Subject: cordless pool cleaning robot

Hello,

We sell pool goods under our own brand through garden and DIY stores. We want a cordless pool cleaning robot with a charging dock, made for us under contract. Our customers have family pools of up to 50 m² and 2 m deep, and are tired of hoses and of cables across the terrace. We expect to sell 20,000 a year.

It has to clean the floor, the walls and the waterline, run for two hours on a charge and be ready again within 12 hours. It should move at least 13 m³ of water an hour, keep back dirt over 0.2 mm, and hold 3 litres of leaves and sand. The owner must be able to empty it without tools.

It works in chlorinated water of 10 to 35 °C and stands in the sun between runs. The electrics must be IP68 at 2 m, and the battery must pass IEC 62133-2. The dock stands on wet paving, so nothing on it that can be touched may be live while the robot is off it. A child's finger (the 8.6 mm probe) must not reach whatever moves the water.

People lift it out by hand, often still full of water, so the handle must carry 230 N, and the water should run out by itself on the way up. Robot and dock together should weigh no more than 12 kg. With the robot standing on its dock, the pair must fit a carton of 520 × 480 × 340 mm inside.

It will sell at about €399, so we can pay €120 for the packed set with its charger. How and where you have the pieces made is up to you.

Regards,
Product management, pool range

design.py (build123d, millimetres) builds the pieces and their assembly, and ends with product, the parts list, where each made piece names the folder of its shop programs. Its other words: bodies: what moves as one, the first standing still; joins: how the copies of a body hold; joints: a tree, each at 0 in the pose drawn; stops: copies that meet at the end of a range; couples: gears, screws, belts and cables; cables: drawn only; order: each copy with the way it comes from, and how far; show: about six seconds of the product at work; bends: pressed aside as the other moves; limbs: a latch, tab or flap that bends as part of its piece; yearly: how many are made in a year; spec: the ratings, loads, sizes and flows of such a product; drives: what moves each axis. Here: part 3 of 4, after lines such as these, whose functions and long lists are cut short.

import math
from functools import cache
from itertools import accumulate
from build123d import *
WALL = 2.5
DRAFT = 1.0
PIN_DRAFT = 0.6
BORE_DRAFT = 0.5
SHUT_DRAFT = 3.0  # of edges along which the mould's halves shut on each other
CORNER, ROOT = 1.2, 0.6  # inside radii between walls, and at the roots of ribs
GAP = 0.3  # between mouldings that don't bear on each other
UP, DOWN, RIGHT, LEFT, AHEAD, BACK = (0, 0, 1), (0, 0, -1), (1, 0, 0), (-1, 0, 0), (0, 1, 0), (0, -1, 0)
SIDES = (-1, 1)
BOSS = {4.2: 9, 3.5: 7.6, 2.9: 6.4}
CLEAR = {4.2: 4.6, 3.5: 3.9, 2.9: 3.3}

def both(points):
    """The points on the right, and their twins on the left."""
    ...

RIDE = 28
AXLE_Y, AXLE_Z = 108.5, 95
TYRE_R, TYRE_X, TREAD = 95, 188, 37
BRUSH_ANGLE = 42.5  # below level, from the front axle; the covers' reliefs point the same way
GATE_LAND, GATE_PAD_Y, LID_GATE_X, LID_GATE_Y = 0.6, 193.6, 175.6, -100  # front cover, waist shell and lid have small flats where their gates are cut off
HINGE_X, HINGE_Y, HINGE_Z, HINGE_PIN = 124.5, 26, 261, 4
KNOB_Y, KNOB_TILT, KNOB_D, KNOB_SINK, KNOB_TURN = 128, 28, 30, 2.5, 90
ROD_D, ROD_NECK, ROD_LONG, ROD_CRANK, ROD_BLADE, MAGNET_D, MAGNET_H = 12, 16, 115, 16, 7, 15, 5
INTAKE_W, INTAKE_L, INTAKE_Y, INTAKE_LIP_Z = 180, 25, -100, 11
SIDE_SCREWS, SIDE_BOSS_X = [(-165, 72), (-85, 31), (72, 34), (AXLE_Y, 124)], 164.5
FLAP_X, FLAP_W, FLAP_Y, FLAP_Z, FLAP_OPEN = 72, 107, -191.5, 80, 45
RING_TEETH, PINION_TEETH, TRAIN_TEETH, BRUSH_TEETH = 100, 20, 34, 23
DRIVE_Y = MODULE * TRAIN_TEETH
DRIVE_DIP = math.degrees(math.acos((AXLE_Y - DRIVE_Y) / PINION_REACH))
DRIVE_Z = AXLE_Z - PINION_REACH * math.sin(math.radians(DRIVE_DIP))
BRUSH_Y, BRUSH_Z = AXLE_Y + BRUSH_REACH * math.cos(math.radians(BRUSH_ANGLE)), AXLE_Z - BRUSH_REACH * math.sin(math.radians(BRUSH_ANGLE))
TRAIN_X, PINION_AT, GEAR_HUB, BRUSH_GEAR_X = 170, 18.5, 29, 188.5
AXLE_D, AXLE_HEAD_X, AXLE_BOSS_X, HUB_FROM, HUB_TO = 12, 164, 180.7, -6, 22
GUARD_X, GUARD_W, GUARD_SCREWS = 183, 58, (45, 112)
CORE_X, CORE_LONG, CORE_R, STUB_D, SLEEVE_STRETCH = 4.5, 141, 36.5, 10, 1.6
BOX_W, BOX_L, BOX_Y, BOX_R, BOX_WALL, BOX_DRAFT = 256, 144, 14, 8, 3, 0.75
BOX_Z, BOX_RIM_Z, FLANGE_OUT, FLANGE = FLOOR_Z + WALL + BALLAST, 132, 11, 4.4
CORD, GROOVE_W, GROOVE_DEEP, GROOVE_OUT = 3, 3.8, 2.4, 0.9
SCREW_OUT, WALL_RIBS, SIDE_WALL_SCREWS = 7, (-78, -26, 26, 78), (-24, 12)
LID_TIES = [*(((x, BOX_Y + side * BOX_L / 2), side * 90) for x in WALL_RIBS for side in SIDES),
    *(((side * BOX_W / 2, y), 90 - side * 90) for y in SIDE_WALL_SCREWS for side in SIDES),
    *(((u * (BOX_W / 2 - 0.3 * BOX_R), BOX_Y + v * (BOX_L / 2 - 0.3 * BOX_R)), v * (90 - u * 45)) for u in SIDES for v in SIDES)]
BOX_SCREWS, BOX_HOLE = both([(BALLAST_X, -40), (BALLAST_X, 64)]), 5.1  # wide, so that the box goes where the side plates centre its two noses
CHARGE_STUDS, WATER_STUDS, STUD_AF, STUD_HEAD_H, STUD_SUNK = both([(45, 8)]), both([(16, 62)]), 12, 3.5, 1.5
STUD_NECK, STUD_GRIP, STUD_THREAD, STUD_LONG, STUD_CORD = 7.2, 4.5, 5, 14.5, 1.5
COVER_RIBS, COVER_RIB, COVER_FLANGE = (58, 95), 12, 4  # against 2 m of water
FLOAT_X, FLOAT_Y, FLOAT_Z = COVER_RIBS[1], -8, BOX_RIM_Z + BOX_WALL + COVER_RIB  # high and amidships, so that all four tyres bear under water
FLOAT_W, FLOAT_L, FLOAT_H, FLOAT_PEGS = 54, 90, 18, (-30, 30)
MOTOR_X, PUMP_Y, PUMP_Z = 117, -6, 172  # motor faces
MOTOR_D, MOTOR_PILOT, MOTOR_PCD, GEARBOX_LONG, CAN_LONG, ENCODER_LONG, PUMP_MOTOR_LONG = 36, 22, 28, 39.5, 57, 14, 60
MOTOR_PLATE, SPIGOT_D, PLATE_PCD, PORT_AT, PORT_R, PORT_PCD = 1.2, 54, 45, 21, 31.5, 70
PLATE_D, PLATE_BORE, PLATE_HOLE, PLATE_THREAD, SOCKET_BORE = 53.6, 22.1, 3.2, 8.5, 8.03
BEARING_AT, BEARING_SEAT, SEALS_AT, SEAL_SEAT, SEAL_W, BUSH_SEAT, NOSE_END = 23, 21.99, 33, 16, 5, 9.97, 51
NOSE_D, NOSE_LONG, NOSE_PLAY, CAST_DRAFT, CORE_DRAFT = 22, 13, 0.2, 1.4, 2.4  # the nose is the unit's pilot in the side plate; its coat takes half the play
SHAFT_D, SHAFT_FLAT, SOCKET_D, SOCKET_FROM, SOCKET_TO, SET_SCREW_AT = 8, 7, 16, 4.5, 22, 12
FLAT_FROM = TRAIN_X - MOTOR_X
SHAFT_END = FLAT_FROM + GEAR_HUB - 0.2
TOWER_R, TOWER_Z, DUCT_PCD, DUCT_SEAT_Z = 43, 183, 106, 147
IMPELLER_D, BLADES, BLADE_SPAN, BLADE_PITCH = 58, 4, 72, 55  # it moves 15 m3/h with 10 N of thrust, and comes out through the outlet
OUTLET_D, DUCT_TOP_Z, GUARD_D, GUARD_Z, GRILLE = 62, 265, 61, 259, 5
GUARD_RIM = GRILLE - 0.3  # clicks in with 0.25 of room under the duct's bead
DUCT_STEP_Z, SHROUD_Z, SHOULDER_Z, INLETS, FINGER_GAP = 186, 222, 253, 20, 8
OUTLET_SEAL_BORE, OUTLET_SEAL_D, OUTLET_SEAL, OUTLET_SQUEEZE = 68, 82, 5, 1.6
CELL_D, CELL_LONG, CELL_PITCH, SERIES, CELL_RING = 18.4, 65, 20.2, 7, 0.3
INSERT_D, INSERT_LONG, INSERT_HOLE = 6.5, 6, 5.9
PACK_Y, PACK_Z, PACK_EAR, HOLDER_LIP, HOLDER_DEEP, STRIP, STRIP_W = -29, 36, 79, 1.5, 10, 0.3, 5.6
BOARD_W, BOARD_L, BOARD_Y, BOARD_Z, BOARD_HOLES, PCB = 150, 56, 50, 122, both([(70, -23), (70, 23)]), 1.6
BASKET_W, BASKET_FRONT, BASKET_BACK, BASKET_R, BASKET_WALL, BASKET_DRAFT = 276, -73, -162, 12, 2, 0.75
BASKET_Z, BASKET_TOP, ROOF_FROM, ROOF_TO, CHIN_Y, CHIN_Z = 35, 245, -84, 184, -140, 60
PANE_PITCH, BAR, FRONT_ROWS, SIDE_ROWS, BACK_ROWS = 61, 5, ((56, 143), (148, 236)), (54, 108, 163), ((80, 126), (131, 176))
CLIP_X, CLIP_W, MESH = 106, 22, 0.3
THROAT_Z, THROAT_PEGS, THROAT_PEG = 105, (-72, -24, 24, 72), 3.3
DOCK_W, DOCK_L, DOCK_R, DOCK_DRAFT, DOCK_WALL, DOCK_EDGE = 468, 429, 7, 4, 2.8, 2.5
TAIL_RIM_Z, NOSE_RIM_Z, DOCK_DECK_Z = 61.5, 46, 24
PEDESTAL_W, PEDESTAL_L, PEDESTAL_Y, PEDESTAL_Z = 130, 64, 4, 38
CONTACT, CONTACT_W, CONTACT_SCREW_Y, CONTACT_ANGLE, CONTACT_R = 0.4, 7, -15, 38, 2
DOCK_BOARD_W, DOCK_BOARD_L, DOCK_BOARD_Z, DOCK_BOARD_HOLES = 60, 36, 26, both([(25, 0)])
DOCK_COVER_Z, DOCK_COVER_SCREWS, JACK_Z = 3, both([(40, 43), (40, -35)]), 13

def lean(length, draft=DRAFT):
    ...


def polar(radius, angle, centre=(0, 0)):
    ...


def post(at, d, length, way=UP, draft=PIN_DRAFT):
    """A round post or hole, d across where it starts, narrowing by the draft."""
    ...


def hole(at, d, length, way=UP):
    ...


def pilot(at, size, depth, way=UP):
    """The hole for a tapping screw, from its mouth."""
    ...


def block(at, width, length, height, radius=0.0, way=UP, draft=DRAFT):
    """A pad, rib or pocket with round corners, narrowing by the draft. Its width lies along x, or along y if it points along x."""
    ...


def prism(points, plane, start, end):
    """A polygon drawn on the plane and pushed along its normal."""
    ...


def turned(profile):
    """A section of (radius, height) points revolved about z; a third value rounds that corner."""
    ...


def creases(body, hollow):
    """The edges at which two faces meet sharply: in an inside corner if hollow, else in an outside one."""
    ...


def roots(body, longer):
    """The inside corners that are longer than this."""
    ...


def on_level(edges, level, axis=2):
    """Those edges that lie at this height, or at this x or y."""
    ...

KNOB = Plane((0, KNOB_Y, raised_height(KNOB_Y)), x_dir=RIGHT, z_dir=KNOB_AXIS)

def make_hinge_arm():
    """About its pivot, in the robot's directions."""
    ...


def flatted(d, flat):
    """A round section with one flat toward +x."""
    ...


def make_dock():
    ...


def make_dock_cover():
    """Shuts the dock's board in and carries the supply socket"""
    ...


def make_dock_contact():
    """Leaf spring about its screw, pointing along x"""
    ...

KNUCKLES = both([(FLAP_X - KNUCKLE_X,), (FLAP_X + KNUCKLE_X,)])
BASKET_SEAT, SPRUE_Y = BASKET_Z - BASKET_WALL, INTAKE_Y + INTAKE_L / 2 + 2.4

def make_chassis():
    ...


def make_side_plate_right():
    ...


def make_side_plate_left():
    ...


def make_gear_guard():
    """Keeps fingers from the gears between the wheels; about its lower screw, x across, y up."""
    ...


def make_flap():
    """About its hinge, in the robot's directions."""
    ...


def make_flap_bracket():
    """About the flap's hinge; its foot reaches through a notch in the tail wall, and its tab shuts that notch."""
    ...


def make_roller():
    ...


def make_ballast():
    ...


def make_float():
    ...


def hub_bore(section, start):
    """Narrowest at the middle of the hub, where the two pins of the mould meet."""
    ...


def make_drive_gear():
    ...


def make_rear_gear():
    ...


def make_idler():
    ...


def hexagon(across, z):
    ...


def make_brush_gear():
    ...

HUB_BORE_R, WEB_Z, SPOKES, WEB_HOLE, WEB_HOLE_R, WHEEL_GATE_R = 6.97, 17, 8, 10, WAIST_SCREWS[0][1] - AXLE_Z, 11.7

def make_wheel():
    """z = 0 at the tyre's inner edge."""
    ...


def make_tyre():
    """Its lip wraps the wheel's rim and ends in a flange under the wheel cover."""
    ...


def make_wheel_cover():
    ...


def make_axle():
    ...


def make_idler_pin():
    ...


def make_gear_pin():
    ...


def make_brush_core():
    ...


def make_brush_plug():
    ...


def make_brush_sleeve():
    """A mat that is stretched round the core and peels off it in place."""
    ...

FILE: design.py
# ================================================================ sealed unit
# One drive unit serves both sides and the pump; its pieces are built with z = 0 on the motor's face.
def on_side(side, x, y, z, angle=0.0):
    """A place on an axis across the robot, with z pointing outward; angle turns x up from straight ahead."""
    return Plane((side * x, y, z), x_dir=(0, *polar(1, angle)), z_dir=(side, 0, 0)).location


DRIVES = [on_side(side, MOTOR_X, DRIVE_Y, DRIVE_Z) for side in SIDES]
PUMP = Location((0, PUMP_Y, PUMP_Z))


def square(pcd, start=45):
    return [polar(pcd / 2, start + 90 * k) for k in range(4)]


def port_pad(depth):
    """The raised ring and four bosses on which a seal housing sits."""
    return [post((0, 0, PORT_AT), 2 * PORT_R, depth, DOWN, -DRAFT), *(post((x, y, PORT_AT), BOSS[3.5], depth, DOWN, -DRAFT) for x, y in square(PORT_PCD))]


def port_holes():
    seat = turned([(0, 4), (SPIGOT_D / 2 + 0.15, 4), (SPIGOT_D / 2 + 0.3, PORT_AT - 1.6), (SPIGOT_D / 2 + 2.7, PORT_AT - 1.6),
    (SPIGOT_D / 2 + 2.7, PORT_AT + 1), (0, PORT_AT + 1)])
    return [seat, *(pilot((x, y, PORT_AT), 3.5, 10.7, DOWN) for x, y in square(PORT_PCD))]


def rim_line(grow):
    with BuildSketch() as sketch:
        with Locations((0, BOX_Y)):
            RectangleRounded(BOX_W + 2 * grow, BOX_L + 2 * grow, BOX_R + grow)
    return sketch.sketch


def box_body(inset=0.0):
    with BuildPart() as body:
        add(block((0, BOX_Y, BOX_RIM_Z), BOX_W - 2 * inset, BOX_L - 2 * inset, BOX_RIM_Z - BOX_Z - inset, BOX_R - inset, DOWN, BOX_DRAFT))
        fillet(body.edges().group_by(Axis.Z)[0], 1.5 * BOX_WALL - inset)
    return body.part


PACK_EARS = both([(PACK_EAR, PACK_Y)])
LID_SCREWS = [polar(SCREW_OUT, angle, at) for at, angle in LID_TIES]
STUDS, STUD_SEAT_Z, FLOOR_RIBS = CHARGE_STUDS + WATER_STUDS, BOX_Z + STUD_SUNK, [k * CELL_PITCH for k in (-3.5, -1.5, 1.5, 3.5)]


def boss_ties():
    """A gusset from each boss of the cover's screws to the wall; on the back wall it runs on down as a rib against the water."""
    ties = []
    for at, angle in LID_TIES:
        thick, deep = (3.2, BOX_RIM_Z - BOX_Z - 5) if angle == -90 else (2.4, 13)
        ties.append(Pos(*polar(SCREW_OUT / 2 - 1, angle, at)) * Rot(0, 0, angle) * block((0, 0, BOX_RIM_Z), SCREW_OUT + 3.4, thick, deep, way=DOWN, draft=PIN_DRAFT))
    return ties


def stud_seat():
    """A pocket keys the stud's head. The O-ring is squeezed radially, by a fifth, so the seal doesn't depend on the nut."""
    neck, gland = STUD_NECK / 2 + 0.1, STUD_NECK / 2 + 0.8 * STUD_CORD
    with BuildPart() as seat:
        extrude(hexagon(STUD_AF + 0.2, 0), STUD_SUNK, dir=DOWN)
        add(turned([(0, 0), (gland + 0.3, 0), (gland, 0.3), (gland, 2), (neck, 2), (neck, STUD_GRIP), (0, STUD_GRIP)]))
    return seat.part

def make_motor_box():
    floor = BOX_Z + BOX_WALL
    with BuildPart() as box:
        add(box_body())
        with BuildSketch(Plane.XY.offset(BOX_RIM_Z)):
            add(rim_line(FLANGE_OUT))
        extrude(amount=-FLANGE, taper=DRAFT)
        fillet(creases(box, True), BOX_WALL / 2)
        add([post((x, y, BOX_RIM_Z), BOSS[3.5], 13, DOWN) for x, y in LID_SCREWS] + boss_ties())
        add([drive * pad for drive in DRIVES for pad in port_pad(17)])
        fillet([edge for edge in roots(box, 12) if edge.center().Z < BOX_RIM_Z - 15], CORNER)
        add(box_body(BOX_WALL), mode=Mode.SUBTRACT)
        add([block((x, BOX_Y + BOX_L / 2 - BOX_WALL - 3.5, floor), 3, 9, BOARD_Z - floor - 16, draft=0.5) for x in FLOOR_RIBS])  # they stiffen the front wall
        fillet(roots(box, 50), ROOT)
        add([post((x, y, floor), BOSS[4.2] + 0.4, 14.5) for x, y in BOX_SCREWS])
        add([post((x, y, floor), 16.5, STUD_SEAT_Z + STUD_GRIP - floor) for x, y in STUDS])
        add([block((x, BOX_Y, floor), 2.2, BOX_L - 6, PACK_Z - floor) for x in FLOOR_RIBS])  # they carry the battery, and the floor against the water
        fillet(on_level(roots(box, 25), floor), ROOT)
        add([post((x, y, floor), 12, PACK_Z - floor) for x, y in PACK_EARS])
        with BuildSketch(Plane.XY.offset(BOX_RIM_Z)):
            add(rim_line(GROOVE_OUT + GROOVE_W / 2))
            add(rim_line(GROOVE_OUT - GROOVE_W / 2), mode=Mode.SUBTRACT)
        extrude(amount=-GROOVE_DEEP, mode=Mode.SUBTRACT)
        add([drive * void for drive in DRIVES for void in port_holes()], mode=Mode.SUBTRACT)
        add([pilot((x, y, BOX_RIM_Z), 3.5, 11, DOWN) for x, y in LID_SCREWS], mode=Mode.SUBTRACT)
        add([pilot((x, y, BOX_Z), 4.2, 15) for x, y in BOX_SCREWS], mode=Mode.SUBTRACT)
        add([post((x, y, PACK_Z), INSERT_HOLE + 0.05, PACK_Z - floor, DOWN, BORE_DRAFT) for x, y in PACK_EARS], mode=Mode.SUBTRACT)
        with Locations([(x, y, STUD_SEAT_Z) for x, y in STUDS]):
            add(stud_seat(), mode=Mode.SUBTRACT)
    return box.part


def make_box_gasket():
    with BuildPart() as gasket:
        path = rim_line(GROOVE_OUT).wire()
        with BuildSketch(Plane(path @ 0, z_dir=path % 0)):
            Circle(CORD / 2)
        sweep(path=path)
    return gasket.part


DUCT_FEET = [(x, y + PUMP_Y) for x, y in square(DUCT_PCD)]
BOARD_SCREWS = [(x, y + BOARD_Y) for x, y in BOARD_HOLES]


def tower(inset=0.0):
    return post((0, PUMP_Y, BOX_RIM_Z), 2 * (TOWER_R - inset), TOWER_Z - inset - BOX_RIM_Z, draft=1.5)


def tower_ribs():
    """They run from the tower through the duct's front feet to the rim, and keep the pump upright under water"""
    front = BOX_Y + BOX_L / 2 + 1.5
    return [block((x, (PUMP_Y + front) / 2, BOX_RIM_Z + BOX_WALL), 2.2, front - PUMP_Y, COVER_RIB - GAP, draft=PIN_DRAFT) for x, y in DUCT_FEET if y > PUMP_Y]


COVER_GATE_Y = PUMP_Y + PORT_R + 2.6  # on a pad beside the seal housing's seat


def make_box_cover():
    top = BOX_RIM_Z + BOX_WALL
    with BuildPart() as cover:
        with BuildSketch(Plane.XY.offset(BOX_RIM_Z)):
            add(rim_line(FLANGE_OUT))
        extrude(amount=BOX_WALL)
        # locating lip under it; on it a rib over the gasket, and the thicker flange that the screws bear on
        for level, outer, wide, amount in ((BOX_RIM_Z, -BOX_WALL - GAP, 2, -3), (top, 2.8, 2.2, COVER_RIB), (top, FLANGE_OUT, FLANGE_OUT - 2, COVER_FLANGE - BOX_WALL)):
            with BuildSketch(Plane.XY.offset(level)):
                add(rim_line(outer))
                add(rim_line(outer - wide), mode=Mode.SUBTRACT)
            extrude(amount=amount, taper=DRAFT)
        ring_pad, *bosses = (PUMP * pad for pad in port_pad(11))
        add([tower(), ring_pad, *(block((side * x, BOX_Y, top), 2.2, BOX_L + 3, COVER_RIB, draft=PIN_DRAFT) for x in COVER_RIBS for side in SIDES)])
        add(tower_ribs())
        fillet([edge for level in (top, TOWER_Z) for edge in on_level(creases(cover, True), level)], CORNER)
        fillet(on_level(creases(cover, True), BOX_RIM_Z + COVER_FLANGE), ROOT)
        add([*bosses, block((0, COVER_GATE_Y - 1, PUMP_Z + PORT_AT), 3.6, 5.6, 11, 1.7, DOWN, -DRAFT)])
        add([hole((x, y, BOX_RIM_Z), CLEAR[3.5], BOX_WALL) for x, y in LID_SCREWS], mode=Mode.SUBTRACT)
        add([post((x, y, top), CLEAR[3.5], 2, draft=-DRAFT) for x, y in LID_SCREWS], mode=Mode.SUBTRACT)
        add([post((x, y, top), 4.8, COVER_RIB + FLOAT_H - 5) for x, y in both([(FLOAT_X, FLOAT_Y + at) for at in FLOAT_PEGS])])
        add([post((x, y, top), BOSS[3.5] + 0.3, DUCT_SEAT_Z - top) for x, y in DUCT_FEET])
        add([post((x, y, BOX_RIM_Z), BOSS[2.9] + 0.2, BOX_RIM_Z - BOARD_Z, DOWN) for x, y in BOARD_SCREWS])
        add([tower(BOX_WALL), *(PUMP * void for void in port_holes())], mode=Mode.SUBTRACT)
        fillet(on_level(creases(cover, True), TOWER_Z - BOX_WALL), CORNER)
        add([pilot((x, y, DUCT_SEAT_Z), 3.5, 11.5, DOWN) for x, y in DUCT_FEET], mode=Mode.SUBTRACT)
        add([pilot((x, y, BOARD_Z), 2.9, 9.5) for x, y in BOARD_SCREWS], mode=Mode.SUBTRACT)
    return cover.part


def make_motor_plate():
    with BuildPart() as plate:
        with BuildSketch():
            Circle(PLATE_D / 2)
            Circle(PLATE_BORE / 2, mode=Mode.SUBTRACT)
            with Locations(square(MOTOR_PCD) + square(PLATE_PCD, 0)):
                Circle(PLATE_HOLE / 2, mode=Mode.SUBTRACT)
        extrude(amount=MOTOR_PLATE)
    return plate.part


def housing_bore():
    """Seats of a 608 bearing, two seals 8 x 16 x 5 and a plain bush, bored in one line; the bush also keeps grit from the seals."""
    bearing, seal, bush, floor, end = BEARING_SEAT / 2, SEAL_SEAT / 2, BUSH_SEAT / 2, BEARING_AT + 7, SEALS_AT + 2 * SEAL_W
    return [(bush + 0.4, NOSE_END), (bush, NOSE_END - 0.4), (bush, end), (seal, end), (seal, floor + 1), (seal + 0.5, floor + 0.5), (9, floor + 0.5), (9, floor),
        (bearing, floor), (bearing, PORT_AT + 0.5), (bearing + 0.5, PORT_AT)]


def make_seal_housing():
    """Aluminium, so that it carries the motor's heat out to the water."""
    r, back, deep, pilot_end = SPIGOT_D / 2, PORT_AT + 3, PORT_AT - MOTOR_PLATE, SEALS_AT + NOSE_LONG
    mouth, inside = r - lean(deep, CAST_DRAFT), r - 2.4 - lean(deep, CORE_DRAFT)
    with BuildPart() as housing:
        add(turned([(r - 2.4, MOTOR_PLATE), (mouth - 0.3, MOTOR_PLATE), (mouth, MOTOR_PLATE + 0.4), (r, PORT_AT), (PORT_R, PORT_AT), (PORT_R, back), (14.9, back),
            (13.9, back + 1), (13.7, SEALS_AT - 1), (NOSE_D / 2 + 1, SEALS_AT - 1), (NOSE_D / 2, SEALS_AT),
            (NOSE_D / 2 - lean(NOSE_LONG, CAST_DRAFT), pilot_end - 0.6), (NOSE_D / 2 - 1.2, pilot_end), (9, pilot_end), (8, pilot_end + 1), (7.85, NOSE_END),
            *housing_bore(), (inside - 1, PORT_AT), (inside, PORT_AT - 1)]))
        with BuildSketch(Plane.XY.offset(PORT_AT)):
            with PolarLocations(PORT_PCD / 2 - 3, 4, 45):
                SlotCenterToCenter(6, BOSS[3.5] + 0.4)
            with Locations(square(PORT_PCD)):
                Circle(CLEAR[3.5] / 2, mode=Mode.SUBTRACT)
        extrude(amount=3)
        with BuildSketch(Plane.XY.offset(MOTOR_PLATE)):  # bosses of the motor plate's screws
            with PolarLocations(PLATE_PCD / 2, 4):
                Circle(2.9)
                Rectangle(2.9, 5.8, align=(Align.MIN, Align.CENTER))
        extrude(amount=deep, taper=-CORE_DRAFT)
        add(block((PORT_R - GATE_LAND / 2, 0, PORT_AT), 20, 10, 2, way=RIGHT, draft=0), mode=Mode.SUBTRACT)  # where the gate is cut off
        with Locations([(x, y, MOTOR_PLATE) for x, y in square(PLATE_PCD, 0)]):  # M3
            add(turned([(0, 0), (1.5, 0), (1.5, PLATE_THREAD), (1.25, PLATE_THREAD), (1.25, PLATE_THREAD + 2), (0, PLATE_THREAD + 2.7)]), mode=Mode.SUBTRACT)
    return housing.part


MOTOR_SHAFT_END, END_THREAD = 20, 12
SOCKET_DEEP, COLLAR_TO = MOTOR_SHAFT_END - SOCKET_FROM, BEARING_AT - 0.5  # it bottoms on the motor's shaft, and floats in the bearing


def make_output_shaft():
    r, s = SHAFT_D / 2, SOCKET_D / 2
    with BuildPart() as shaft:
        add(turned([(0, SOCKET_FROM + SOCKET_DEEP), (SOCKET_BORE / 2, SOCKET_FROM + SOCKET_DEEP), (SOCKET_BORE / 2, SOCKET_FROM + 0.4), (r + 0.4, SOCKET_FROM),
        (s - 0.4, SOCKET_FROM), (s, SOCKET_FROM + 0.4), (s, SOCKET_TO),
                    (5.5, SOCKET_TO), (5.5, COLLAR_TO), (r, COLLAR_TO), (r, SHAFT_END - 1.5), (r - 0.5, SHAFT_END), (2, SHAFT_END),
                    (2, SHAFT_END - END_THREAD), (1.65, SHAFT_END - END_THREAD), (1.65, SHAFT_END - END_THREAD - 3), (0, SHAFT_END - END_THREAD - 4)]))
        add(block((SHAFT_FLAT, 0, FLAT_FROM), SHAFT_D, SHAFT_D, 30, draft=0), mode=Mode.SUBTRACT)
        add(hole((0, 0, SET_SCREW_AT), 4, s, RIGHT), mode=Mode.SUBTRACT)  # M4
    return shaft.part


BLADE_Z, BLADE = FLAT_FROM + 4, 2.2


def blade(start, inner, outer, low, high, trim=0.0):
    """One screw-shaped blade; low and high give its faces from the middle surface."""
    angles = [trim + (BLADE_SPAN - 2 * trim) * k / 4 for k in range(5)]
    level = lambda angle: BLADE_Z + BLADE_PITCH * (BLADE_SPAN - angle) / 360
    return Solid.make_loft([Wire.make_polygon([(*polar(r, start + a), level(a) + z) for r, z in ((inner, low), (outer, low), (outer, high), (inner, high))])
        for a in angles])


def make_impeller():
    with BuildPart() as impeller:
        add(turned([(0, FLAT_FROM), (7.9, FLAT_FROM), (8, BLADE_Z + 5), (7.6, FLAT_FROM + GEAR_HUB - 3), (6, FLAT_FROM + GEAR_HUB), (0, FLAT_FROM + GEAR_HUB)]))
        add([blade(360 * k / BLADES, 7, IMPELLER_D / 2, -BLADE / 2, BLADE / 2) for k in range(BLADES)])
        add(hub_bore(flatted(SHAFT_D + 0.04, SHAFT_FLAT + 0.04), FLAT_FROM), mode=Mode.SUBTRACT)
    return impeller.part


CAGE_R, CAGE_DRAFT, SHROUD_R, GUARD_KEY = TOWER_R + 1, SHUT_DRAFT, IMPELLER_D / 2 + 0.75, 3


def cage_r(z):
    return CAGE_R - lean(z - DUCT_STEP_Z, CAGE_DRAFT)


def duct_inlets():
    """Slots too narrow for a child's finger."""
    with BuildPart() as slots:
        with BuildSketch(Plane.XY.offset(DUCT_STEP_Z)):
            with PolarLocations(CAGE_R - 2, INLETS):
                Rectangle(12, FINGER_GAP)
        extrude(amount=SHOULDER_Z - WALL - DUCT_STEP_Z, taper=BORE_DRAFT)
        add(post((0, 0, DUCT_STEP_Z), 2 * CAGE_R, SHOULDER_Z - DUCT_STEP_Z, draft=CAGE_DRAFT), mode=Mode.INTERSECT)
    return slots.solids()


def guard_keys(z, grow=0.0):
    return [block((side * GUARD_D / 2, 0, z), 2 * (GUARD_D / 2 - SHROUD_R) + 20 * grow, GUARD_KEY + 2 * grow, 2 + grow, draft=0) for side in SIDES]


def make_duct():
    """A skirt over the tower, a cage of inlets, and in it the shroud of the impeller, whose neck holds the guard under a bead."""
    seat, foot, ledge, under = GUARD_D / 2 + 0.05, CAGE_R + 1, DUCT_STEP_Z + WALL, SHOULDER_Z - WALL
    mouth = SHROUD_R + lean(GUARD_Z - SHROUD_Z, BORE_DRAFT)
    with BuildPart() as duct:
        add(turned([(foot, DUCT_SEAT_Z), (foot + 2.2, DUCT_SEAT_Z), (foot + 1.5, ledge), (cage_r(ledge), ledge), (cage_r(SHOULDER_Z), SHOULDER_Z),
            (seat + 2.1, SHOULDER_Z, CORNER), (seat + 1.9, DUCT_TOP_Z), (seat, DUCT_TOP_Z), (seat - 0.5, GUARD_Z + GRILLE + 0.3), (seat - 0.5, GUARD_Z + GRILLE + 0.1),
            (seat + 0.05, GUARD_Z + GRILLE - 0.1),
            (seat, GUARD_Z), (SHROUD_R, GUARD_Z), (mouth, SHROUD_Z + 3), (mouth + 1.1, SHROUD_Z), (mouth + 2, SHROUD_Z), (mouth + 2.4, under, CORNER),
            (cage_r(under) - WALL, under), (CAGE_R - WALL, DUCT_STEP_Z), (foot - 0.7, DUCT_STEP_Z)]))
        add(duct_inlets(), mode=Mode.SUBTRACT)
        add(guard_keys(GUARD_Z))
        with BuildSketch(Plane.XY.offset(DUCT_SEAT_Z)):
            with PolarLocations(DUCT_PCD / 2 - 4, 4, 45):
                SlotCenterToCenter(8, 11)
            Circle(foot + 1, mode=Mode.SUBTRACT)
            with Locations(square(DUCT_PCD)):
                Circle(CLEAR[3.5] / 2, mode=Mode.SUBTRACT)
        extrude(amount=WALL)
    return duct.part


def make_outlet_seal():
    """Foam between the duct's shoulder and the handle panel, which takes up the tolerances of both."""
    return sleeve(OUTLET_SEAL_BORE, OUTLET_SEAL_D, 0, OUTLET_SEAL)


GUARD_RINGS = [GUARD_D / 2 - k * (FINGER_GAP + 2) for k in range(3)]  # their outer radii


def make_outlet_guard():
    """Prised out through the outlet with a hook, it gives the way to the impeller."""
    rim, middle, hub = GUARD_RINGS
    with BuildPart() as guard:
        add(turned([(rim - 2, 0), (rim - 0.1, 0), (rim, GUARD_RIM), (rim - 1.9, GUARD_RIM)]))
        add(turned([(middle - 2, 0), (middle, 0), (middle - 0.1, GRILLE), (middle - 1.9, GRILLE)]))
        add(turned([(0, GRILLE - 2), (hub - 2, GRILLE - 2), (hub - 1.9, 0), (hub, 0), (hub - 0.1, GRILLE), (0, GRILLE)]))
        with BuildSketch():
            with BuildLine(mode=Mode.PRIVATE) as swirl:
                ThreePointArc((hub - 1, 0), polar(middle - 1, 20), polar(rim - 1.1, 50))
            with PolarLocations(0, 6, 30):
                SlotArc(swirl.line.edge(), 1.7)
        extrude(amount=GRILLE - 2)
        add(guard_keys(0, 0.15), mode=Mode.SUBTRACT)
        add(block((0, rim - GATE_LAND, 0), 20, 20, 2, way=AHEAD, draft=0), mode=Mode.SUBTRACT)  # keeps the gate's stub off the duct
    return guard.part


CELLS = [((column - (SERIES - 1) / 2) * CELL_PITCH, row * CELL_PITCH / 2) for column in range(SERIES) for row in SIDES]


def make_cell_holder():
    """Two of these, face to face, hold the cells; z = 0 on its outer face."""
    with BuildPart() as holder:
        add(block((0, 0, HOLDER_LIP), SERIES * CELL_PITCH + 2.6, 2 * CELL_PITCH + 2.6, HOLDER_DEEP, 8, draft=PIN_DRAFT))
        with BuildSketch(Plane.XY.offset(HOLDER_LIP)):
            with GridLocations(CELL_PITCH, CELL_PITCH, SERIES + 1, 3):
                Circle(CELL_PITCH / 2 - STRIP_W / 2 - 0.3)
            RectangleRounded(SERIES * CELL_PITCH + 2.6, 2 * CELL_PITCH + 2.6, 8, mode=Mode.INTERSECT)
        extrude(amount=-HOLDER_LIP)  # pads over the cells' rims; the strips run between them
        with BuildSketch():
            with GridLocations(2 * PACK_EAR - 8, 0, 2, 1):
                SlotCenterToCenter(8, 10)
        extrude(amount=4)
        add([post((x, 0, 4), 9.4, CELL_LONG / 2 + HOLDER_LIP - 4) for x in (-PACK_EAR, PACK_EAR)])
        add([post((x, y, HOLDER_LIP), CELL_D + 0.15, HOLDER_DEEP, draft=-PIN_DRAFT) for x, y in CELLS], mode=Mode.SUBTRACT)
        add([post((x, y, HOLDER_LIP), CELL_D - 6, HOLDER_LIP, DOWN, 0) for x, y in CELLS], mode=Mode.SUBTRACT)
        add([post((x, y, HOLDER_LIP + HOLDER_DEEP), 4.6, HOLDER_DEEP - 1, DOWN) for x, y in [((k - SERIES / 2) * CELL_PITCH, 0) for k in range(1, SERIES)]],
            mode=Mode.SUBTRACT)
        add([post((x, y, HOLDER_LIP + HOLDER_DEEP), 3.2, HOLDER_DEEP - 1, DOWN) for x, y in both([(SERIES * CELL_PITCH / 2 - 2.2,
            0)] + [((k + 0.5) * CELL_PITCH, side * (CELL_PITCH - 2.2)) for k in range(SERIES // 2) for side in SIDES])], mode=Mode.SUBTRACT)
        add([post((x, 0, 0), 4.4, CELL_LONG / 2 + 2, draft=-0.5) for x in (-PACK_EAR, PACK_EAR)], mode=Mode.SUBTRACT)
    return holder.part


def make_link_strip():
    """Joins two cells of one step to two of the next."""
    with BuildPart() as strip:
        with BuildSketch():
            RectangleRounded(CELL_PITCH + STRIP_W, CELL_PITCH + STRIP_W, 2)
            RectangleRounded(CELL_PITCH - STRIP_W, CELL_PITCH - STRIP_W, 2, mode=Mode.SUBTRACT)
        extrude(amount=STRIP)
    return strip.part


END_STRIP_TAG = CELL_PITCH + 8


def make_end_strip():
    """Joins the two cells of an end step, and stands out as the tag for its lead."""
    heel = -(CELL_PITCH + STRIP_W) / 2
    with BuildPart() as strip:
        with BuildSketch():
            with Locations((0, (END_STRIP_TAG + heel) / 2)):
                RectangleRounded(STRIP_W, END_STRIP_TAG - heel, 2)
            with Locations((0, END_STRIP_TAG - 3)):
                Circle(1, mode=Mode.SUBTRACT)
        extrude(amount=STRIP)
    return strip.part


STUD_BLANK = STUD_THREAD - 0.5  # before its thread is rolled


def make_stud():
    """Charging contact or water electrode; z = 0 under its head. The nut clamps washer and terminal on the end of its neck, and not on the plastic."""
    neck, thread = STUD_NECK / 2, STUD_THREAD / 2
    with BuildPart() as stud:
        extrude(hexagon(STUD_AF, 0), STUD_HEAD_H, dir=DOWN)
        add(turned([(0, 0), (neck, 0), (neck, STUD_GRIP - 0.2), (neck - 0.2, STUD_GRIP), (STUD_BLANK / 2, STUD_GRIP), (STUD_BLANK / 2, STUD_GRIP + 1),
            (thread, STUD_GRIP + 1.2), (thread, STUD_LONG - 0.5), (thread - 0.5, STUD_LONG), (0, STUD_LONG)]))
    return stud.part


def bare_board(width, length, holes):
    with BuildPart() as board:
        with BuildSketch():
            Rectangle(width, length)
            with Locations(holes):
                Circle(1.6, mode=Mode.SUBTRACT)
        extrude(amount=PCB)
    return board.part


def make_main_board():
    return bare_board(BOARD_W, BOARD_L, BOARD_HOLES)


def make_dock_board():
    return bare_board(DOCK_BOARD_W, DOCK_BOARD_L, DOCK_BOARD_HOLES)


# ================================================================ filter basket
BASKET_Y, BASKET_L = (BASKET_FRONT + BASKET_BACK) / 2, BASKET_FRONT - BASKET_BACK
ROOF_ANGLE = math.degrees(math.atan2(BASKET_TOP - ROOF_TO, ROOF_FROM - BASKET_BACK))
PANES_X = [(k - 1.5) * PANE_PITCH for k in range(4)]
CLIPS = [(BASKET_FRONT, 1, BASKET_Z), (BASKET_BACK, -1, CHIN_Z)]  # wall, the way it faces, its lower edge
ROOF = Plane((0, ROOF_FROM, BASKET_TOP), x_dir=RIGHT, z_dir=(0, *polar(1, 90 + ROOF_ANGLE)))
ROOF_ROWS = ((-46, -8), (-89, -51))


def basket_body(inset=0.0):
    with BuildPart() as body:
        add(block((0, BASKET_Y, BASKET_Z - 8), BASKET_W - 2 * inset + 2 * lean(8, BASKET_DRAFT), BASKET_L - 2 * inset + 2 * lean(8, BASKET_DRAFT),
        BASKET_TOP - BASKET_Z + 8 - inset, BASKET_R - inset, draft=BASKET_DRAFT))
        split(bisect_by=ROOF.offset(-inset), keep=Keep.BOTTOM)
    return body.part


def under_basket(drop=0.0):
    """All under the frame's lower edge, which rises at the back to clear the round tail."""
    slope = (CHIN_Z - BASKET_Z) / (CHIN_Y - BASKET_BACK)
    knee = CHIN_Y - drop * (math.hypot(1, slope) - 1) / slope
    return prism([(0, BASKET_Z - drop), (knee, BASKET_Z - drop), (knee - 30, BASKET_Z - drop + 30 * slope), (knee - 30, 0), (0, 0)], Plane.YZ, -200, 200)


def side_line(grow=0.0):
    """Outline of the three side windows together."""
    front, back = BASKET_FRONT - BASKET_R - 3 + grow, BASKET_BACK + BASKET_R + 3 - grow
    roof = lambda y: BASKET_TOP - lean(ROOF_FROM - y, ROOF_ANGLE) - 9 + grow
    return [(front, SIDE_ROWS[0] - grow), (CHIN_Y + 4, SIDE_ROWS[0] - grow), (back, SIDE_ROWS[0] + 12 - grow), (back, roof(back)), (front, roof(front))]


def basket_windows():
    """By the way that each is drawn: front, back, sides and roof."""
    pane = PANE_PITCH - BAR
    wall = lambda y, way, rows: [block((x, y - way[1] * 6, (low + high) / 2), pane, high - low, 8, way=way, draft=0) for x in PANES_X for low, high in rows]
    with BuildPart() as sides:
        add([prism(side_line(), Plane.YZ, x - 4, x + 4) for x in (2.5 - BASKET_W / 2, BASKET_W / 2 - 2.5)])
        add([block((0, BASKET_Y, z), 300, 100, BAR, draft=0) for z in SIDE_ROWS[1:]], mode=Mode.SUBTRACT)
    with BuildPart() as roof:
        with BuildSketch(ROOF.offset(1)):
            for low, high in ROOF_ROWS:
                with Locations([(x, (low + high) / 2) for x in PANES_X]):
                    Rectangle(pane, high - low)
        extrude(amount=5.5, dir=DOWN)
    return wall(BASKET_FRONT, AHEAD, FRONT_ROWS), wall(BASKET_BACK, BACK, BACK_ROWS), sides.solids(), roof.solids()


def make_basket_frame():
    with BuildPart() as frame:
        add(basket_body())
        add([basket_body(BASKET_WALL), under_basket()], mode=Mode.SUBTRACT)
        add([window for group in basket_windows() for window in group], mode=Mode.SUBTRACT)
        for y, way, z in CLIPS:  # barbs for the floor's clips
            wall = y - way * lean(z + 10 - BASKET_Z, BASKET_DRAFT)
            add([prism([(wall - way, z + 7), (wall, z + 7), (y + way * 0.9, z + 11), (y + way * 0.9, z + 12), (wall - way, z + 12)], Plane.YZ, x - 6, x + 6)
                for x in (-CLIP_X, CLIP_X)])
        # guards on both sides of the front clips; the outer one runs on up the corner post as a ramp
        wall, guard = lambda z: BASKET_FRONT - lean(z - BASKET_Z, BASKET_DRAFT) - 0.5, BASKET_FRONT + 2
        for x, top in both([(CLIP_X - CLIP_W / 2 - 2, BASKET_Z + 19), (CLIP_X + CLIP_W / 2 + 4, BASKET_Z + 60)]):
            add(prism([(wall(BASKET_Z + 1), BASKET_Z + 1), (guard, BASKET_Z + 1), (guard, BASKET_Z + 18), (wall(top), top)], Plane.YZ, x - 0.8, x + 0.8))
    return frame.part


def clip_windows():
    return [block((x, y - way * 0.5, z + 9.1), 13, 6, 5, way=(0, way, 0), draft=0) for y, way, z in CLIPS for x in (-CLIP_X, CLIP_X)]


THROAT_W, THROAT_L, PEG_ROW_Y = INTAKE_W - 4.8, INTAKE_L - 4.8, INTAKE_Y + INTAKE_L / 2 + 0.4


def make_basket_floor():
    with BuildPart() as floor:
        add(block((0, BASKET_Y, BASKET_SEAT), BASKET_W, BASKET_L, 40, BASKET_R, draft=0))
        add(under_basket(BASKET_WALL), mode=Mode.SUBTRACT)
        # the clips' feet end flush with the frame's seat
        add([block((x, y + way * 0.2, z - 2.5 + 0.5 * (way > 0)), CLIP_W, 3.6, 2, draft=0) for y, way, z in CLIPS for x in (-CLIP_X, CLIP_X)])
        add(under_basket(), mode=Mode.INTERSECT)
        add([block((x, y + way * 1.1, z - 1), CLIP_W, 1.8, 17.5, draft=0.5) for y, way, z in CLIPS for x in (-CLIP_X, CLIP_X)])
        # the throat: a spigot into the chassis' collar, and a chimney that keeps the dirt in
        add(block((0, INTAKE_Y, BASKET_SEAT), THROAT_W + 4.2, THROAT_L + 4.2, 4, 4, DOWN, 3))
        add(block((0, INTAKE_Y, BASKET_Z), THROAT_W + 4.2, THROAT_L + 4.2, THROAT_Z - BASKET_Z, 4, draft=0.5))
        add([block((x, PEG_ROW_Y - 1, THROAT_Z), THROAT_PEG + 0.1, 6, THROAT_Z - BASKET_Z + 1, way=DOWN, draft=-0.5) for x in THROAT_PEGS])
        add([post((x, PEG_ROW_Y, THROAT_Z), THROAT_PEG, 4) for x in THROAT_PEGS])
        add(block((0, INTAKE_Y, BASKET_SEAT - 5), THROAT_W + 0.4, THROAT_L + 0.4, 90, 2, draft=0.5), mode=Mode.SUBTRACT)
        add(clip_windows(), mode=Mode.SUBTRACT)
    return floor.part


FLAP_SHEET, FLAP_SHEET_W, FLAP_SHEET_FRONT, FLAP_SHEET_BACK, INTAKE_OPEN = 1, INTAKE_W + 2, 5, -INTAKE_L - 5, 60


def make_intake_flap():
    """y = 0 on its row of pegs."""
    with BuildPart() as flap:
        with BuildSketch():
            with Locations((0, (FLAP_SHEET_FRONT + FLAP_SHEET_BACK) / 2)):
                RectangleRounded(FLAP_SHEET_W, FLAP_SHEET_FRONT - FLAP_SHEET_BACK, 3)
            with Locations([(x, 0) for x in THROAT_PEGS]):
                Circle(THROAT_PEG / 2 - 0.15, mode=Mode.SUBTRACT)
        extrude(amount=FLAP_SHEET)
    return flap.part


FLAP_BAR_W, FLAP_BAR_L = 160, 7.5


def make_flap_bar():
    """Welded onto the pegs, it holds the root of the intake flap down."""
    with BuildPart() as bar:
        with BuildSketch():
            RectangleRounded(FLAP_BAR_W, FLAP_BAR_L, 2)
            with Locations([(x, 0) for x in THROAT_PEGS]):
                Circle(THROAT_PEG / 2 + 0.02, mode=Mode.SUBTRACT)
        extrude(amount=BASKET_WALL)
    return bar.part


def mesh_line(rows):
    half = 2 * PANE_PITCH + 1
    low, high = min(row[0] for row in rows) - 3, max(row[1] for row in rows) + 3
    return [(-half, low), (half, low), (half, high), (-half, high)]


MESH_LINES = {"front": mesh_line(FRONT_ROWS), "back": mesh_line(BACK_ROWS), "roof": mesh_line(ROOF_ROWS), "side": side_line(2.5)}


def make_front_mesh():
    return prism(MESH_LINES["front"], Plane.XY, 0, MESH)


def make_back_mesh():
    return prism(MESH_LINES["back"], Plane.XY, 0, MESH)


def make_roof_mesh():
    return prism(MESH_LINES["roof"], Plane.XY, 0, MESH)


def make_side_mesh():
    return prism(MESH_LINES["side"], Plane.XY, 0, MESH)


# ================================================================ bought parts
PAN_HEADS = {2.9: (5.5, 2.4), 3.5: (6.6, 2.9), 4.2: (8, 3.5), 3: (5.6, 2.4), 4: (8, 3.1)}


@cache
def pan_screw(d, length):
    """Cross-recessed; sizes in whole millimetres are machine screws, the others tap their own thread."""
    across, high = PAN_HEADS[d]
    tip = [(d / 2 - 0.4, -length), (d / 2, 0.4 - length)] if d == int(d) else [(d / 10, -length), (d / 2, 0.8 * d - length)]
    with BuildPart() as screw:
        add(turned([(0, -length), *tip, (d / 2, 0), (across / 2, 0), (across / 2, 0.55 * high), (across / 3, high), (0, high)]))
        add([block((0, 0, high), w, l, high / 2, way=DOWN, draft=0) for w, l in ((across / 2, d / 5), (d / 5, across / 2))], mode=Mode.SUBTRACT)
    return screw.part


def cap_screw(length):
    """M4, socket head."""
    with BuildPart() as screw:
        add(turned([(0, -length), (1.55, -length), (2, 0.5 - length), (2, 0), (3.5, 0), (3.5, 3.6), (3.15, 4), (0, 4)]))
        extrude(hexagon(3, 4), 2.2, dir=DOWN, mode=Mode.SUBTRACT)
    return screw.part


def make_set_screw():
    with BuildPart() as screw:
        add(turned([(0, -5), (1.55, -5), (2, -4.5), (2, 0), (0, 0)]))
        extrude(hexagon(2, 0), 1.6, dir=DOWN, mode=Mode.SUBTRACT)
    return screw.part


def nut(d, across, high, collar=0.0):
    with BuildPart() as part:
        extrude(hexagon(across, 0), high, dir=UP)
        if collar:
            add(post((0, 0, high), across - 0.4, collar, draft=15))  # holds the nylon ring
        add(hole((0, 0, 0), d, high + collar), mode=Mode.SUBTRACT)
    return part.part


def sleeve(bore, outside, start, end):
    return turned([(bore / 2, start), (outside / 2, start), (outside / 2, end), (bore / 2, end)])


def slug(d, length, edge):
    return turned([(0, 0), (d / 2 - edge, 0), (d / 2, edge), (d / 2, length - edge), (d / 2 - edge, length), (0, length)])


def o_ring(bore, cord):
    with BuildPart() as part:
        Torus((bore + cord) / 2, cord / 2)
    return part.part


def e_clip(groove, outside, thick):
    """Open toward +x."""
    with BuildPart() as clip:
        with BuildSketch():
            Circle(outside / 2)
            Circle(groove / 2, mode=Mode.SUBTRACT)
            with Locations((outside / 2, 0)):
                Rectangle(outside, 0.85 * groove, mode=Mode.SUBTRACT)
        extrude(amount=thick)
    return clip.part


def flanged_bush(shaft, length, flange):
    """z = 0 under its flange; pressed in, its bore has 0.06 of play."""
    bore, r = shaft / 2 + 0.03, shaft / 2 + 1
    return turned([(bore, 1 - length), (r - 0.45, 1 - length), (r, 1.8 - length), (r, 0), (flange / 2, 0), (flange / 2, 1), (bore + 0.3, 1), (bore, 0.7)])


def make_shaft_seal():
    """8 x 16 x 5, with the oversize of its rubber case; its lip faces the water, toward +z."""
    return turned([(7.7, 0), (SEAL_SEAT / 2 + 0.08, 0.5), (SEAL_SEAT / 2 + 0.08, 4.5), (7.7, SEAL_W), (6.9, SEAL_W), (6.8, 1.4), (5.4, 1.4), (5.3, 2.4), (5.8, 3.2), (5.6, 4.7), (5, 4.7),
        (SHAFT_D / 2 - 0.1, 3.6), (4.8, 1.4), (5, 0)])


def motor_face(length):
    """A round case with the centring boss and four M3 of the 36 mm gear motors."""
    with BuildPart() as case:
        add(turned([(0, -length), (MOTOR_D / 2 - 0.4, -length), (MOTOR_D / 2, 0.4 - length), (MOTOR_D / 2, -0.4), (MOTOR_D / 2 - 0.4, 0), (MOTOR_PILOT / 2, 0),
        (MOTOR_PILOT / 2, 2.5), (SHAFT_D / 2 + 0.1, 2.5), (SHAFT_D / 2 + 0.1, -7), (0, -7)]))
        add([hole((x, y, 0), 3, 7, DOWN) for x, y in square(MOTOR_PCD)], mode=Mode.SUBTRACT)
    return case.part


def make_gearbox():
    return motor_face(GEARBOX_LONG)


MOTOR_PLUG = (0, -7, -GEARBOX_LONG - CAN_LONG - ENCODER_LONG - 4.5)
PUMP_PLUG = (0, 10, -PUMP_MOTOR_LONG - 6)


def make_drive_motor():
    end = -GEARBOX_LONG - CAN_LONG
    with BuildPart() as motor:
        add(hole((0, 0, end), MOTOR_D - 0.2, CAN_LONG))
        fillet(motor.edges().group_by(Axis.Z)[0], 1)
        add([hole((0, 0, end), 32, ENCODER_LONG, DOWN), block(MOTOR_PLUG, 15, 5, 5, draft=0)])  # encoder under its cap, six-way plug
    return motor.part


def make_pump_motor():
    """Ordered with the face and the shaft of the gear motors."""
    with BuildPart() as motor:
        add([motor_face(PUMP_MOTOR_LONG), block(PUMP_PLUG, 12, 6, 7, draft=0)])
    return motor.part


def make_motor_shaft():
    with BuildPart() as shaft:
        add(turned([(0, -7), (SHAFT_D / 2, -7), (SHAFT_D / 2, MOTOR_SHAFT_END - 0.4), (SHAFT_D / 2 - 0.4, MOTOR_SHAFT_END), (0, MOTOR_SHAFT_END)]))
        add(block((SHAFT_FLAT, 0, 5), SHAFT_D, SHAFT_D, 15, draft=0), mode=Mode.SUBTRACT)
    return shaft.part


def make_cell():
    """Flat-topped; the rim round its plus cap belongs to the can."""
    r, rim = CELL_D / 2, CELL_LONG - CELL_RING
    return turned([(0, 0), (r - 0.4, 0), (r, 0.5), (r, rim - 0.5), (r - 0.4, rim), (6.2, rim), (6, rim - 1), (4.6, rim - 1), (4.2, CELL_LONG), (0, CELL_LONG)])


def make_cell_ring():
    """Stuck on that rim, it keeps the strip off the can, and the holder's pads bear on it."""
    return sleeve(10, CELL_D - 0.8, CELL_LONG - CELL_RING, CELL_LONG)


PROTECTION_W, PROTECTION_L, PROTECTION_H = 120, 38, 6


def make_protection():
    with BuildPart() as module:
        add([block((0, 0, 0), PROTECTION_W, PROTECTION_L, 2.6, 2, draft=0), block((0, 0, 2.6), 60, PROTECTION_L - 8, PROTECTION_H - 2.6, 2, draft=0)])  # board, and the cooling plate on its switches
    return module.part


def make_jack():
    return turned([(0, -13), (3.25, -13), (3.25, -8), (4, -8), (4, 0), (5, 0), (5, 2), (2.85, 2), (2.85, -8), (1, -8), (1, 0), (0, 0)])


TERMINAL, TERMINAL_LONG, BARREL = 0.8, 12, 3.2


def ring_terminal(stud):
    """The wire leaves along +x."""
    with BuildPart() as terminal:
        with BuildSketch():
            Circle(stud / 2 + 1.6)
            with Locations((TERMINAL_LONG / 2 - 2, 0)):
                Rectangle(TERMINAL_LONG - 4, 2.6)
            Circle(stud / 2 + 0.15, mode=Mode.SUBTRACT)
        extrude(amount=TERMINAL)
        add(hole((TERMINAL_LONG, 0, BARREL / 2 + 0.1), BARREL, 5, LEFT))
        add(hole((TERMINAL_LONG, 0, BARREL / 2 + 0.1), BARREL / 2, 5, LEFT), mode=Mode.SUBTRACT)
    return terminal.part


# ================================================================ places
ROBOT = Pos(0, 0, RIDE)


def facing(point, way=UP, ahead=None):
    """A place on the robot, with z along way."""
    return ROBOT * Plane(point, x_dir=ahead, z_dir=way).location


def across(x, y, z, angle=0.0):
    """The same place on the left and on the right, with z pointing outward."""
    return [ROBOT * on_side(side, x, y, z, angle) for side in SIDES]


def meshed(toward, phase, ratio):
    """The angle of a gear that runs in a ring, or of that ring: toward is where they touch."""
    return toward + (phase - toward) * ratio


def wheel_turn(toward, relief_angle):
    """A wheel in mesh with its pinion, on the tooth that brings its cover's relief nearest to that angle."""
    turn, pitch = meshed(toward, 0, PINION_TEETH / RING_TEETH), 360 / RING_TEETH
    return turn + pitch * round((relief_angle - 180 / SPOKES - turn) / pitch)


UNITS = [ROBOT * place for place in (*DRIVES, PUMP)]  # left, right, pump

FRONT_TURN, REAR_TURN = wheel_turn(180 + DRIVE_DIP, -BRUSH_ANGLE), wheel_turn(-DRIVE_DIP, 180 + BRUSH_ANGLE)
BRUSH_TURN = meshed(-BRUSH_ANGLE, FRONT_TURN, RING_TEETH / BRUSH_TEETH)
WHEELS = across(TYRE_X, AXLE_Y, AXLE_Z, FRONT_TURN) + across(TYRE_X, -AXLE_Y, AXLE_Z, REAR_TURN)
WHEEL_COVERS = across(TYRE_X, AXLE_Y, AXLE_Z, FRONT_TURN + 180 / SPOKES) + across(TYRE_X, -AXLE_Y, AXLE_Z, REAR_TURN + 180 / SPOKES)
AXLES = across(AXLE_HEAD_X, AXLE_Y, AXLE_Z) + across(AXLE_HEAD_X, -AXLE_Y, AXLE_Z)
SWITCH = ROBOT * KNOB.location * Rot(0, 0, -KNOB_TURN)  # off: the crank points back
BRUSHES = across(CORE_X, BRUSH_Y, BRUSH_Z, BRUSH_TURN)
GUARDS = [ROBOT * on_side(side, GUARD_X, 0, GUARD_SCREWS[0], 90 - 90 * side) for side in SIDES]
FLAP_SCREW_WAYS = [(x, math.copysign(1, x - math.copysign(FLAP_X, x))) for x, in KNUCKLES]
STUD_LEADS = [facing((x, y, STUD_SEAT_Z + STUD_GRIP + 1), UP, AHEAD if (x, y) in CHARGE_STUDS else BACK) for x, y in STUDS]
CELL_Z, PACK_TOP = PACK_Z + HOLDER_LIP, PACK_Z + CELL_LONG + 2 * HOLDER_LIP
CELL_PLACES = [facing((x, PACK_Y + y, CELL_Z + CELL_LONG * (k // 2 % 2)), DOWN if k // 2 % 2 else UP) for k, (x, y) in enumerate(CELLS)]
COLUMNS = sorted({x for x, y in CELLS})
LINKS = [(k, (COLUMNS[k] + COLUMNS[k + 1]) / 2, CELL_Z - STRIP if k % 2 else CELL_Z + CELL_LONG) for k in range(SERIES - 1)]
END_STRIPS = [(COLUMNS[0], PACK_Y, CELL_Z - STRIP), (COLUMNS[-1], PACK_Y, CELL_Z + CELL_LONG)]
DOCK_CEILING = PEDESTAL_Z - DOCK_WALL
DOCK_LEADS = [Plane((x, CONTACT_SCREW_Y, DOCK_CEILING), x_dir=AHEAD, z_dir=DOWN).location for x, y in CHARGE_STUDS]
JACK = Plane((lean(DOCK_DECK_Z - DOCK_WALL - JACK_Z, PIN_DRAFT) - (PEDESTAL_W + 1) / 2, PEDESTAL_Y, JACK_Z), x_dir=AHEAD,
    z_dir=(-1, 0, -lean(1, PIN_DRAFT))).location


def on_basket(x, y, ahead, outward, sunk=0.0):
    """The inside of the basket's wall that stands at x, y and faces outward."""
    start = Vector(x, y, 0) + Vector(outward) * (lean(BASKET_Z, BASKET_DRAFT) - BASKET_WALL - sunk)
    return facing(start, Vector(ahead).cross(Vector(UP) - Vector(outward) * lean(1, BASKET_DRAFT)), ahead)


# ================================================================ cables
# plugs on the boards, from the board's middle; both boards hang with their parts downward
PLUGS = {"left drive": (55, -20), "right drive": (-55, -20), "battery": (-32, -20), "pump": (-8, -20), "charge": (20, -20), "water": (36, -20)}
DOCK_PLUGS = {"supply": (14, -9), "contacts": (-14, -9)}
PLUG_HIGH = 10
# loops of slack between battery and motors, so that the box cover lifts 70 mm and its plugs can be pulled
DRIVE_LOOP = [(68, 22, 86), (72, 14, 62), (58, 12, 50), (32, 20, 56)]
BATTERY_LOOP = [(42, 2, 110), (40, 5, 82), (37, 15, 68), (34, 26, 82)]
STUD_LOOP = [(8, 18, 48), (44, 9, 56), (42, 11, 76), (4, 24, 88)]  # x from the plug, on past it


def plug(name, shift=0.0):
    return -PLUGS[name][0] + shift, BOARD_Y + PLUGS[name][1], BOARD_Z - PCB - PLUG_HIGH + RIDE


def dock_plug(name, shift=0.0):
    return -DOCK_PLUGS[name][0] + shift, PEDESTAL_Y + DOCK_PLUGS[name][1], DOCK_BOARD_Z - PCB - PLUG_HIGH + 2


def spot(place, point=(0, 0, 0)):
    return tuple((place * Pos(point)).position)


def cable(d, colour, body, *points):
    """Runs through the points, and leaves each toward the next."""
    ways = [(Vector(b) - Vector(a)).normalized() for a, b in zip(points, points[1:])]
    ways = [ways[0], *((a + b).normalized() for a, b in zip(ways, ways[1:])), ways[-1]]
    return {"d": d, "finish": f"{colour} plastic", "through": [[body, list(point), list(way)] for point, way in zip(points, ways)]}


def from_plug(name, shift, drop):
    x, y, z = plug(name, shift)
    return (x, y, z), (x, y, z - drop)


def robot_cables():
    barrel = lambda lead, out=0: spot(lead, (TERMINAL_LONG + out, 0, BARREL / 2 + 0.1))
    up = lambda x, y, z: (x, y, z + RIDE)
    module = lambda x, y: up(x, PACK_Y + y, PACK_TOP + 2.6)
    cables = []
    for unit, name, side in zip(UNITS, ("left drive", "right drive"), SIDES):  # two cores for the motor, and a four-core ribbon for its encoder
        for colour, shift, lift in (("red", 6.25, 1.4), ("black", 3.75, 0), ("grey", -2.5, -1.4)):
            x, y, z = spot(Pos(0, 0, lift) * unit, MOTOR_PLUG)
            cables.append(cable(1.2, colour, "robot", *from_plug(name, shift, 6), *(up(side * u, v + lift, w + lift) for u, v, w in DRIVE_LOOP),
                (side * 8, 27, z), (-side * 3, y - 12, z), (-side * 2, y - 3, z), (x, y, z)))
    x, y, z = spot(UNITS[2], PUMP_PLUG)
    cables.append(cable(2.4, "black", "robot", *from_plug("pump", 0, 6), (4, 17, z - 16), (x, y, z - 6), (x, y, z)))
    for colour, side in (("black", -1), ("red", 1)):
        x, y, z = END_STRIPS[side > 0]
        tag = up(x, y + END_STRIP_TAG - 3, z + STRIP)
        rise = [up(x, y + END_STRIP_TAG - 3, z + 10), up(x, y + END_STRIP_TAG, PACK_TOP)] if side < 0 else [up(x, y + END_STRIP_TAG - 3, z + 6)]
        cables.append(cable(2, colour, "robot", tag, *rise, up(side * 57, PACK_Y + 21, PACK_TOP + 11), up(side * 55, PACK_Y + 14, PACK_TOP + 9),
            module(side * 55, 13)))
        cables.append(cable(2, colour, "robot", module(42 + 3 * side, 13), up(42 + 3 * side, PACK_Y + 15, PACK_TOP + 9),
            *(up(u + 2 * side, v, w) for u, v, w in BATTERY_LOOP), *from_plug("battery", 2 * side, 6)[::-1]))
    for k, x, z in LINKS:  # balancing leads, along the channels between the holder's pads
        column, edge = COLUMNS[k], PACK_Y + CELL_PITCH / 2 + STRIP_W / 2
        level = z + STRIP / 2 + (-0.4 if k % 2 else 0.4)
        over = [up(column, edge + 13, level + 5), up(column, edge + 13, PACK_TOP)] if k % 2 else []
        cables.append(cable(0.8, "white", "robot", up(column, edge, level), up(column, edge + 9, level), *over, up(0.9 * column, PACK_Y + 24, PACK_TOP + 4),
            up(0.85 * column, PACK_Y + 19, PACK_TOP + 5), module(0.85 * column, 17)))
    for lead, (x, y), colour in zip(STUD_LEADS, STUDS, ("black", "red", "blue", "blue")):
        name, shift = "charge" if (x, y) in CHARGE_STUDS else "water", math.copysign(1.25, x)
        end = plug(name, shift)
        cables.append(cable(1.4, colour, "robot", barrel(lead), barrel(lead, 4), up(0.9 * x, 29 + shift, 44),
            *(up(end[0] - math.copysign(u, x), v + shift, w) for u, v, w in STUD_LOOP), *from_plug(name, shift, 8)[::-1]))
    return cables


def dock_cables():
    cables = []
    for lead, side, colour in zip(DOCK_LEADS, SIDES, ("black", "red")):
        start, (x, y, z) = spot(lead, (TERMINAL_LONG, 0, BARREL / 2 + 0.1)), dock_plug("contacts", 1.25 * side)
        cables.append(cable(1.4, colour, "dock", start, spot(lead, (TERMINAL_LONG + 5, 0, BARREL / 2 + 0.1)), (start[0], 10, 22),
            (start[0] - side * 8, 4 + 2 * side, 10), (x + side * 6, y + 2, 8), (x, y, z - 4), (x, y, z)))
        x, y, z = dock_plug("supply", side)
        cables.append(cable(1.4, colour, "dock", spot(JACK, (2 * side, 0, -13)), spot(JACK, (2 * side, 0, -17)), (x - 12, y - 1 + 2 * side, 11),
            (x - 3, y, z - 6), (x, y, z - 3), (x, y, z)))
    return cables


if __name__ == "__main__":
    axle, bush, brush_core, brush_plug, brush_sleeve = make_axle(), flanged_bush(AXLE_D, 12, 20), make_brush_core(), make_brush_plug(), make_brush_sleeve()
    wheel, tyre, wheel_cover, drive_gear, rear_gear, idler, brush_gear = make_wheel(), make_tyre(), make_wheel_cover(), make_drive_gear(), make_rear_gear(), make_idler(), make_brush_gear()
    idler_pin, gear_pin, gear_guard, axle_clip, gear_clip, shaft_bush = make_idler_pin(), make_gear_pin(), make_gear_guard(), e_clip(10, 20, 1.2), e_clip(7, 14,
        0.9), flanged_bush(SHAFT_D, 7.5, 15)
    flap, flap_bracket, flap_screw, flap_nut, roller, ballast, foam = make_flap(), make_flap_bracket(), cap_screw(20), nut(4, 7, 3.2,
        1.8), make_roller(), make_ballast(), make_float()
    gearbox, drive_motor, motor_shaft, motor_plate, output_shaft, set_screw = make_gearbox(), make_drive_motor(), make_motor_shaft(), make_motor_plate(), make_output_shaft(), make_set_screw()
    seal_housing, shaft_seal, port_ring, inner_ring, outer_ring, washer = make_seal_housing(), make_shaft_seal(), o_ring(SPIGOT_D, 2), sleeve(SHAFT_D, 12.5, 0,
        7), sleeve(12.6, 22, 0, 7), sleeve(4.3, 12, 0, 1)
    cell, cell_holder, link_strip, end_strip, pack_screw, insert = make_cell(), make_cell_holder(), make_link_strip(), make_end_strip(), cap_screw(75), sleeve(4, INSERT_D, -INSERT_LONG, 0)
    stud, stud_ring, stud_terminal, stud_nut, magnet = make_stud(), o_ring(STUD_NECK - 0.2, STUD_CORD), ring_terminal(STUD_THREAD), nut(STUD_THREAD, 8, 4.7, 1.5), slug(MAGNET_D,
        MAGNET_H, 0.2)
    cell_ring, stud_washer = make_cell_ring(), sleeve(5.3, 10, 0, 1)
    dock_contact, contact_terminal, contact_nut, hinge_arm, hinge_pin, side_mesh = make_dock_contact(), ring_terminal(3), nut(3, 5.5,
        2.4), make_hinge_arm(), slug(HINGE_PIN, 10, 0.4), make_side_mesh()
    assembly = Compound(children=[
        Location() * make_dock(),  # Dock-1
        Location() * make_dock_cover(),  # Dock cover-1
        Pos(0, PEDESTAL_Y, DOCK_BOARD_Z) * Rot(0, 180, 0) * make_dock_board(),  # Dock board-1
        *[Pos(x, y + PEDESTAL_Y, DOCK_BOARD_Z - PCB) * Rot(0, 180, 0) * pan_screw(2.9, 9.5) for x, y in DOCK_BOARD_HOLES],  # Dock board screw
        *[Pos(x, y, DOCK_DECK_Z - DOCK_WALL - 12) * Rot(0, 180, 0) * pan_screw(2.9, 9.5) for x, y in DOCK_COVER_SCREWS],  # Dock cover screw
        *[Pos(x, CONTACT_SCREW_Y, PEDESTAL_Z) * Rot(0, 0, 90) * dock_contact for x, y in CHARGE_STUDS],  # Dock contact
        *[Pos(x, CONTACT_SCREW_Y, PEDESTAL_Z + CONTACT) * pan_screw(3, 8) for x, y in CHARGE_STUDS],  # Contact screw
        *[lead * contact_terminal for lead in DOCK_LEADS],  # Contact terminal
        *[lead * Pos(0, 0, TERMINAL) * contact_nut for lead in DOCK_LEADS],  # Contact nut
        JACK * make_jack(),  # Supply socket-1
        JACK * Pos(0, 0, -6) * nut(8, 13, 4),  # Socket nut-1
        ROBOT * make_chassis(),  # Chassis-1
        ROBOT * make_side_plate_left(),  # Left side plate-1
        ROBOT * make_side_plate_right(),  # Right side plate-1
        *[place * pan_screw(4.2, 19) for y, z in SIDE_SCREWS for place in across(SIDE_BOSS_X + WALL, y, z)],  # Side screw
        *[place * gear_guard for place in GUARDS],  # Gear guard
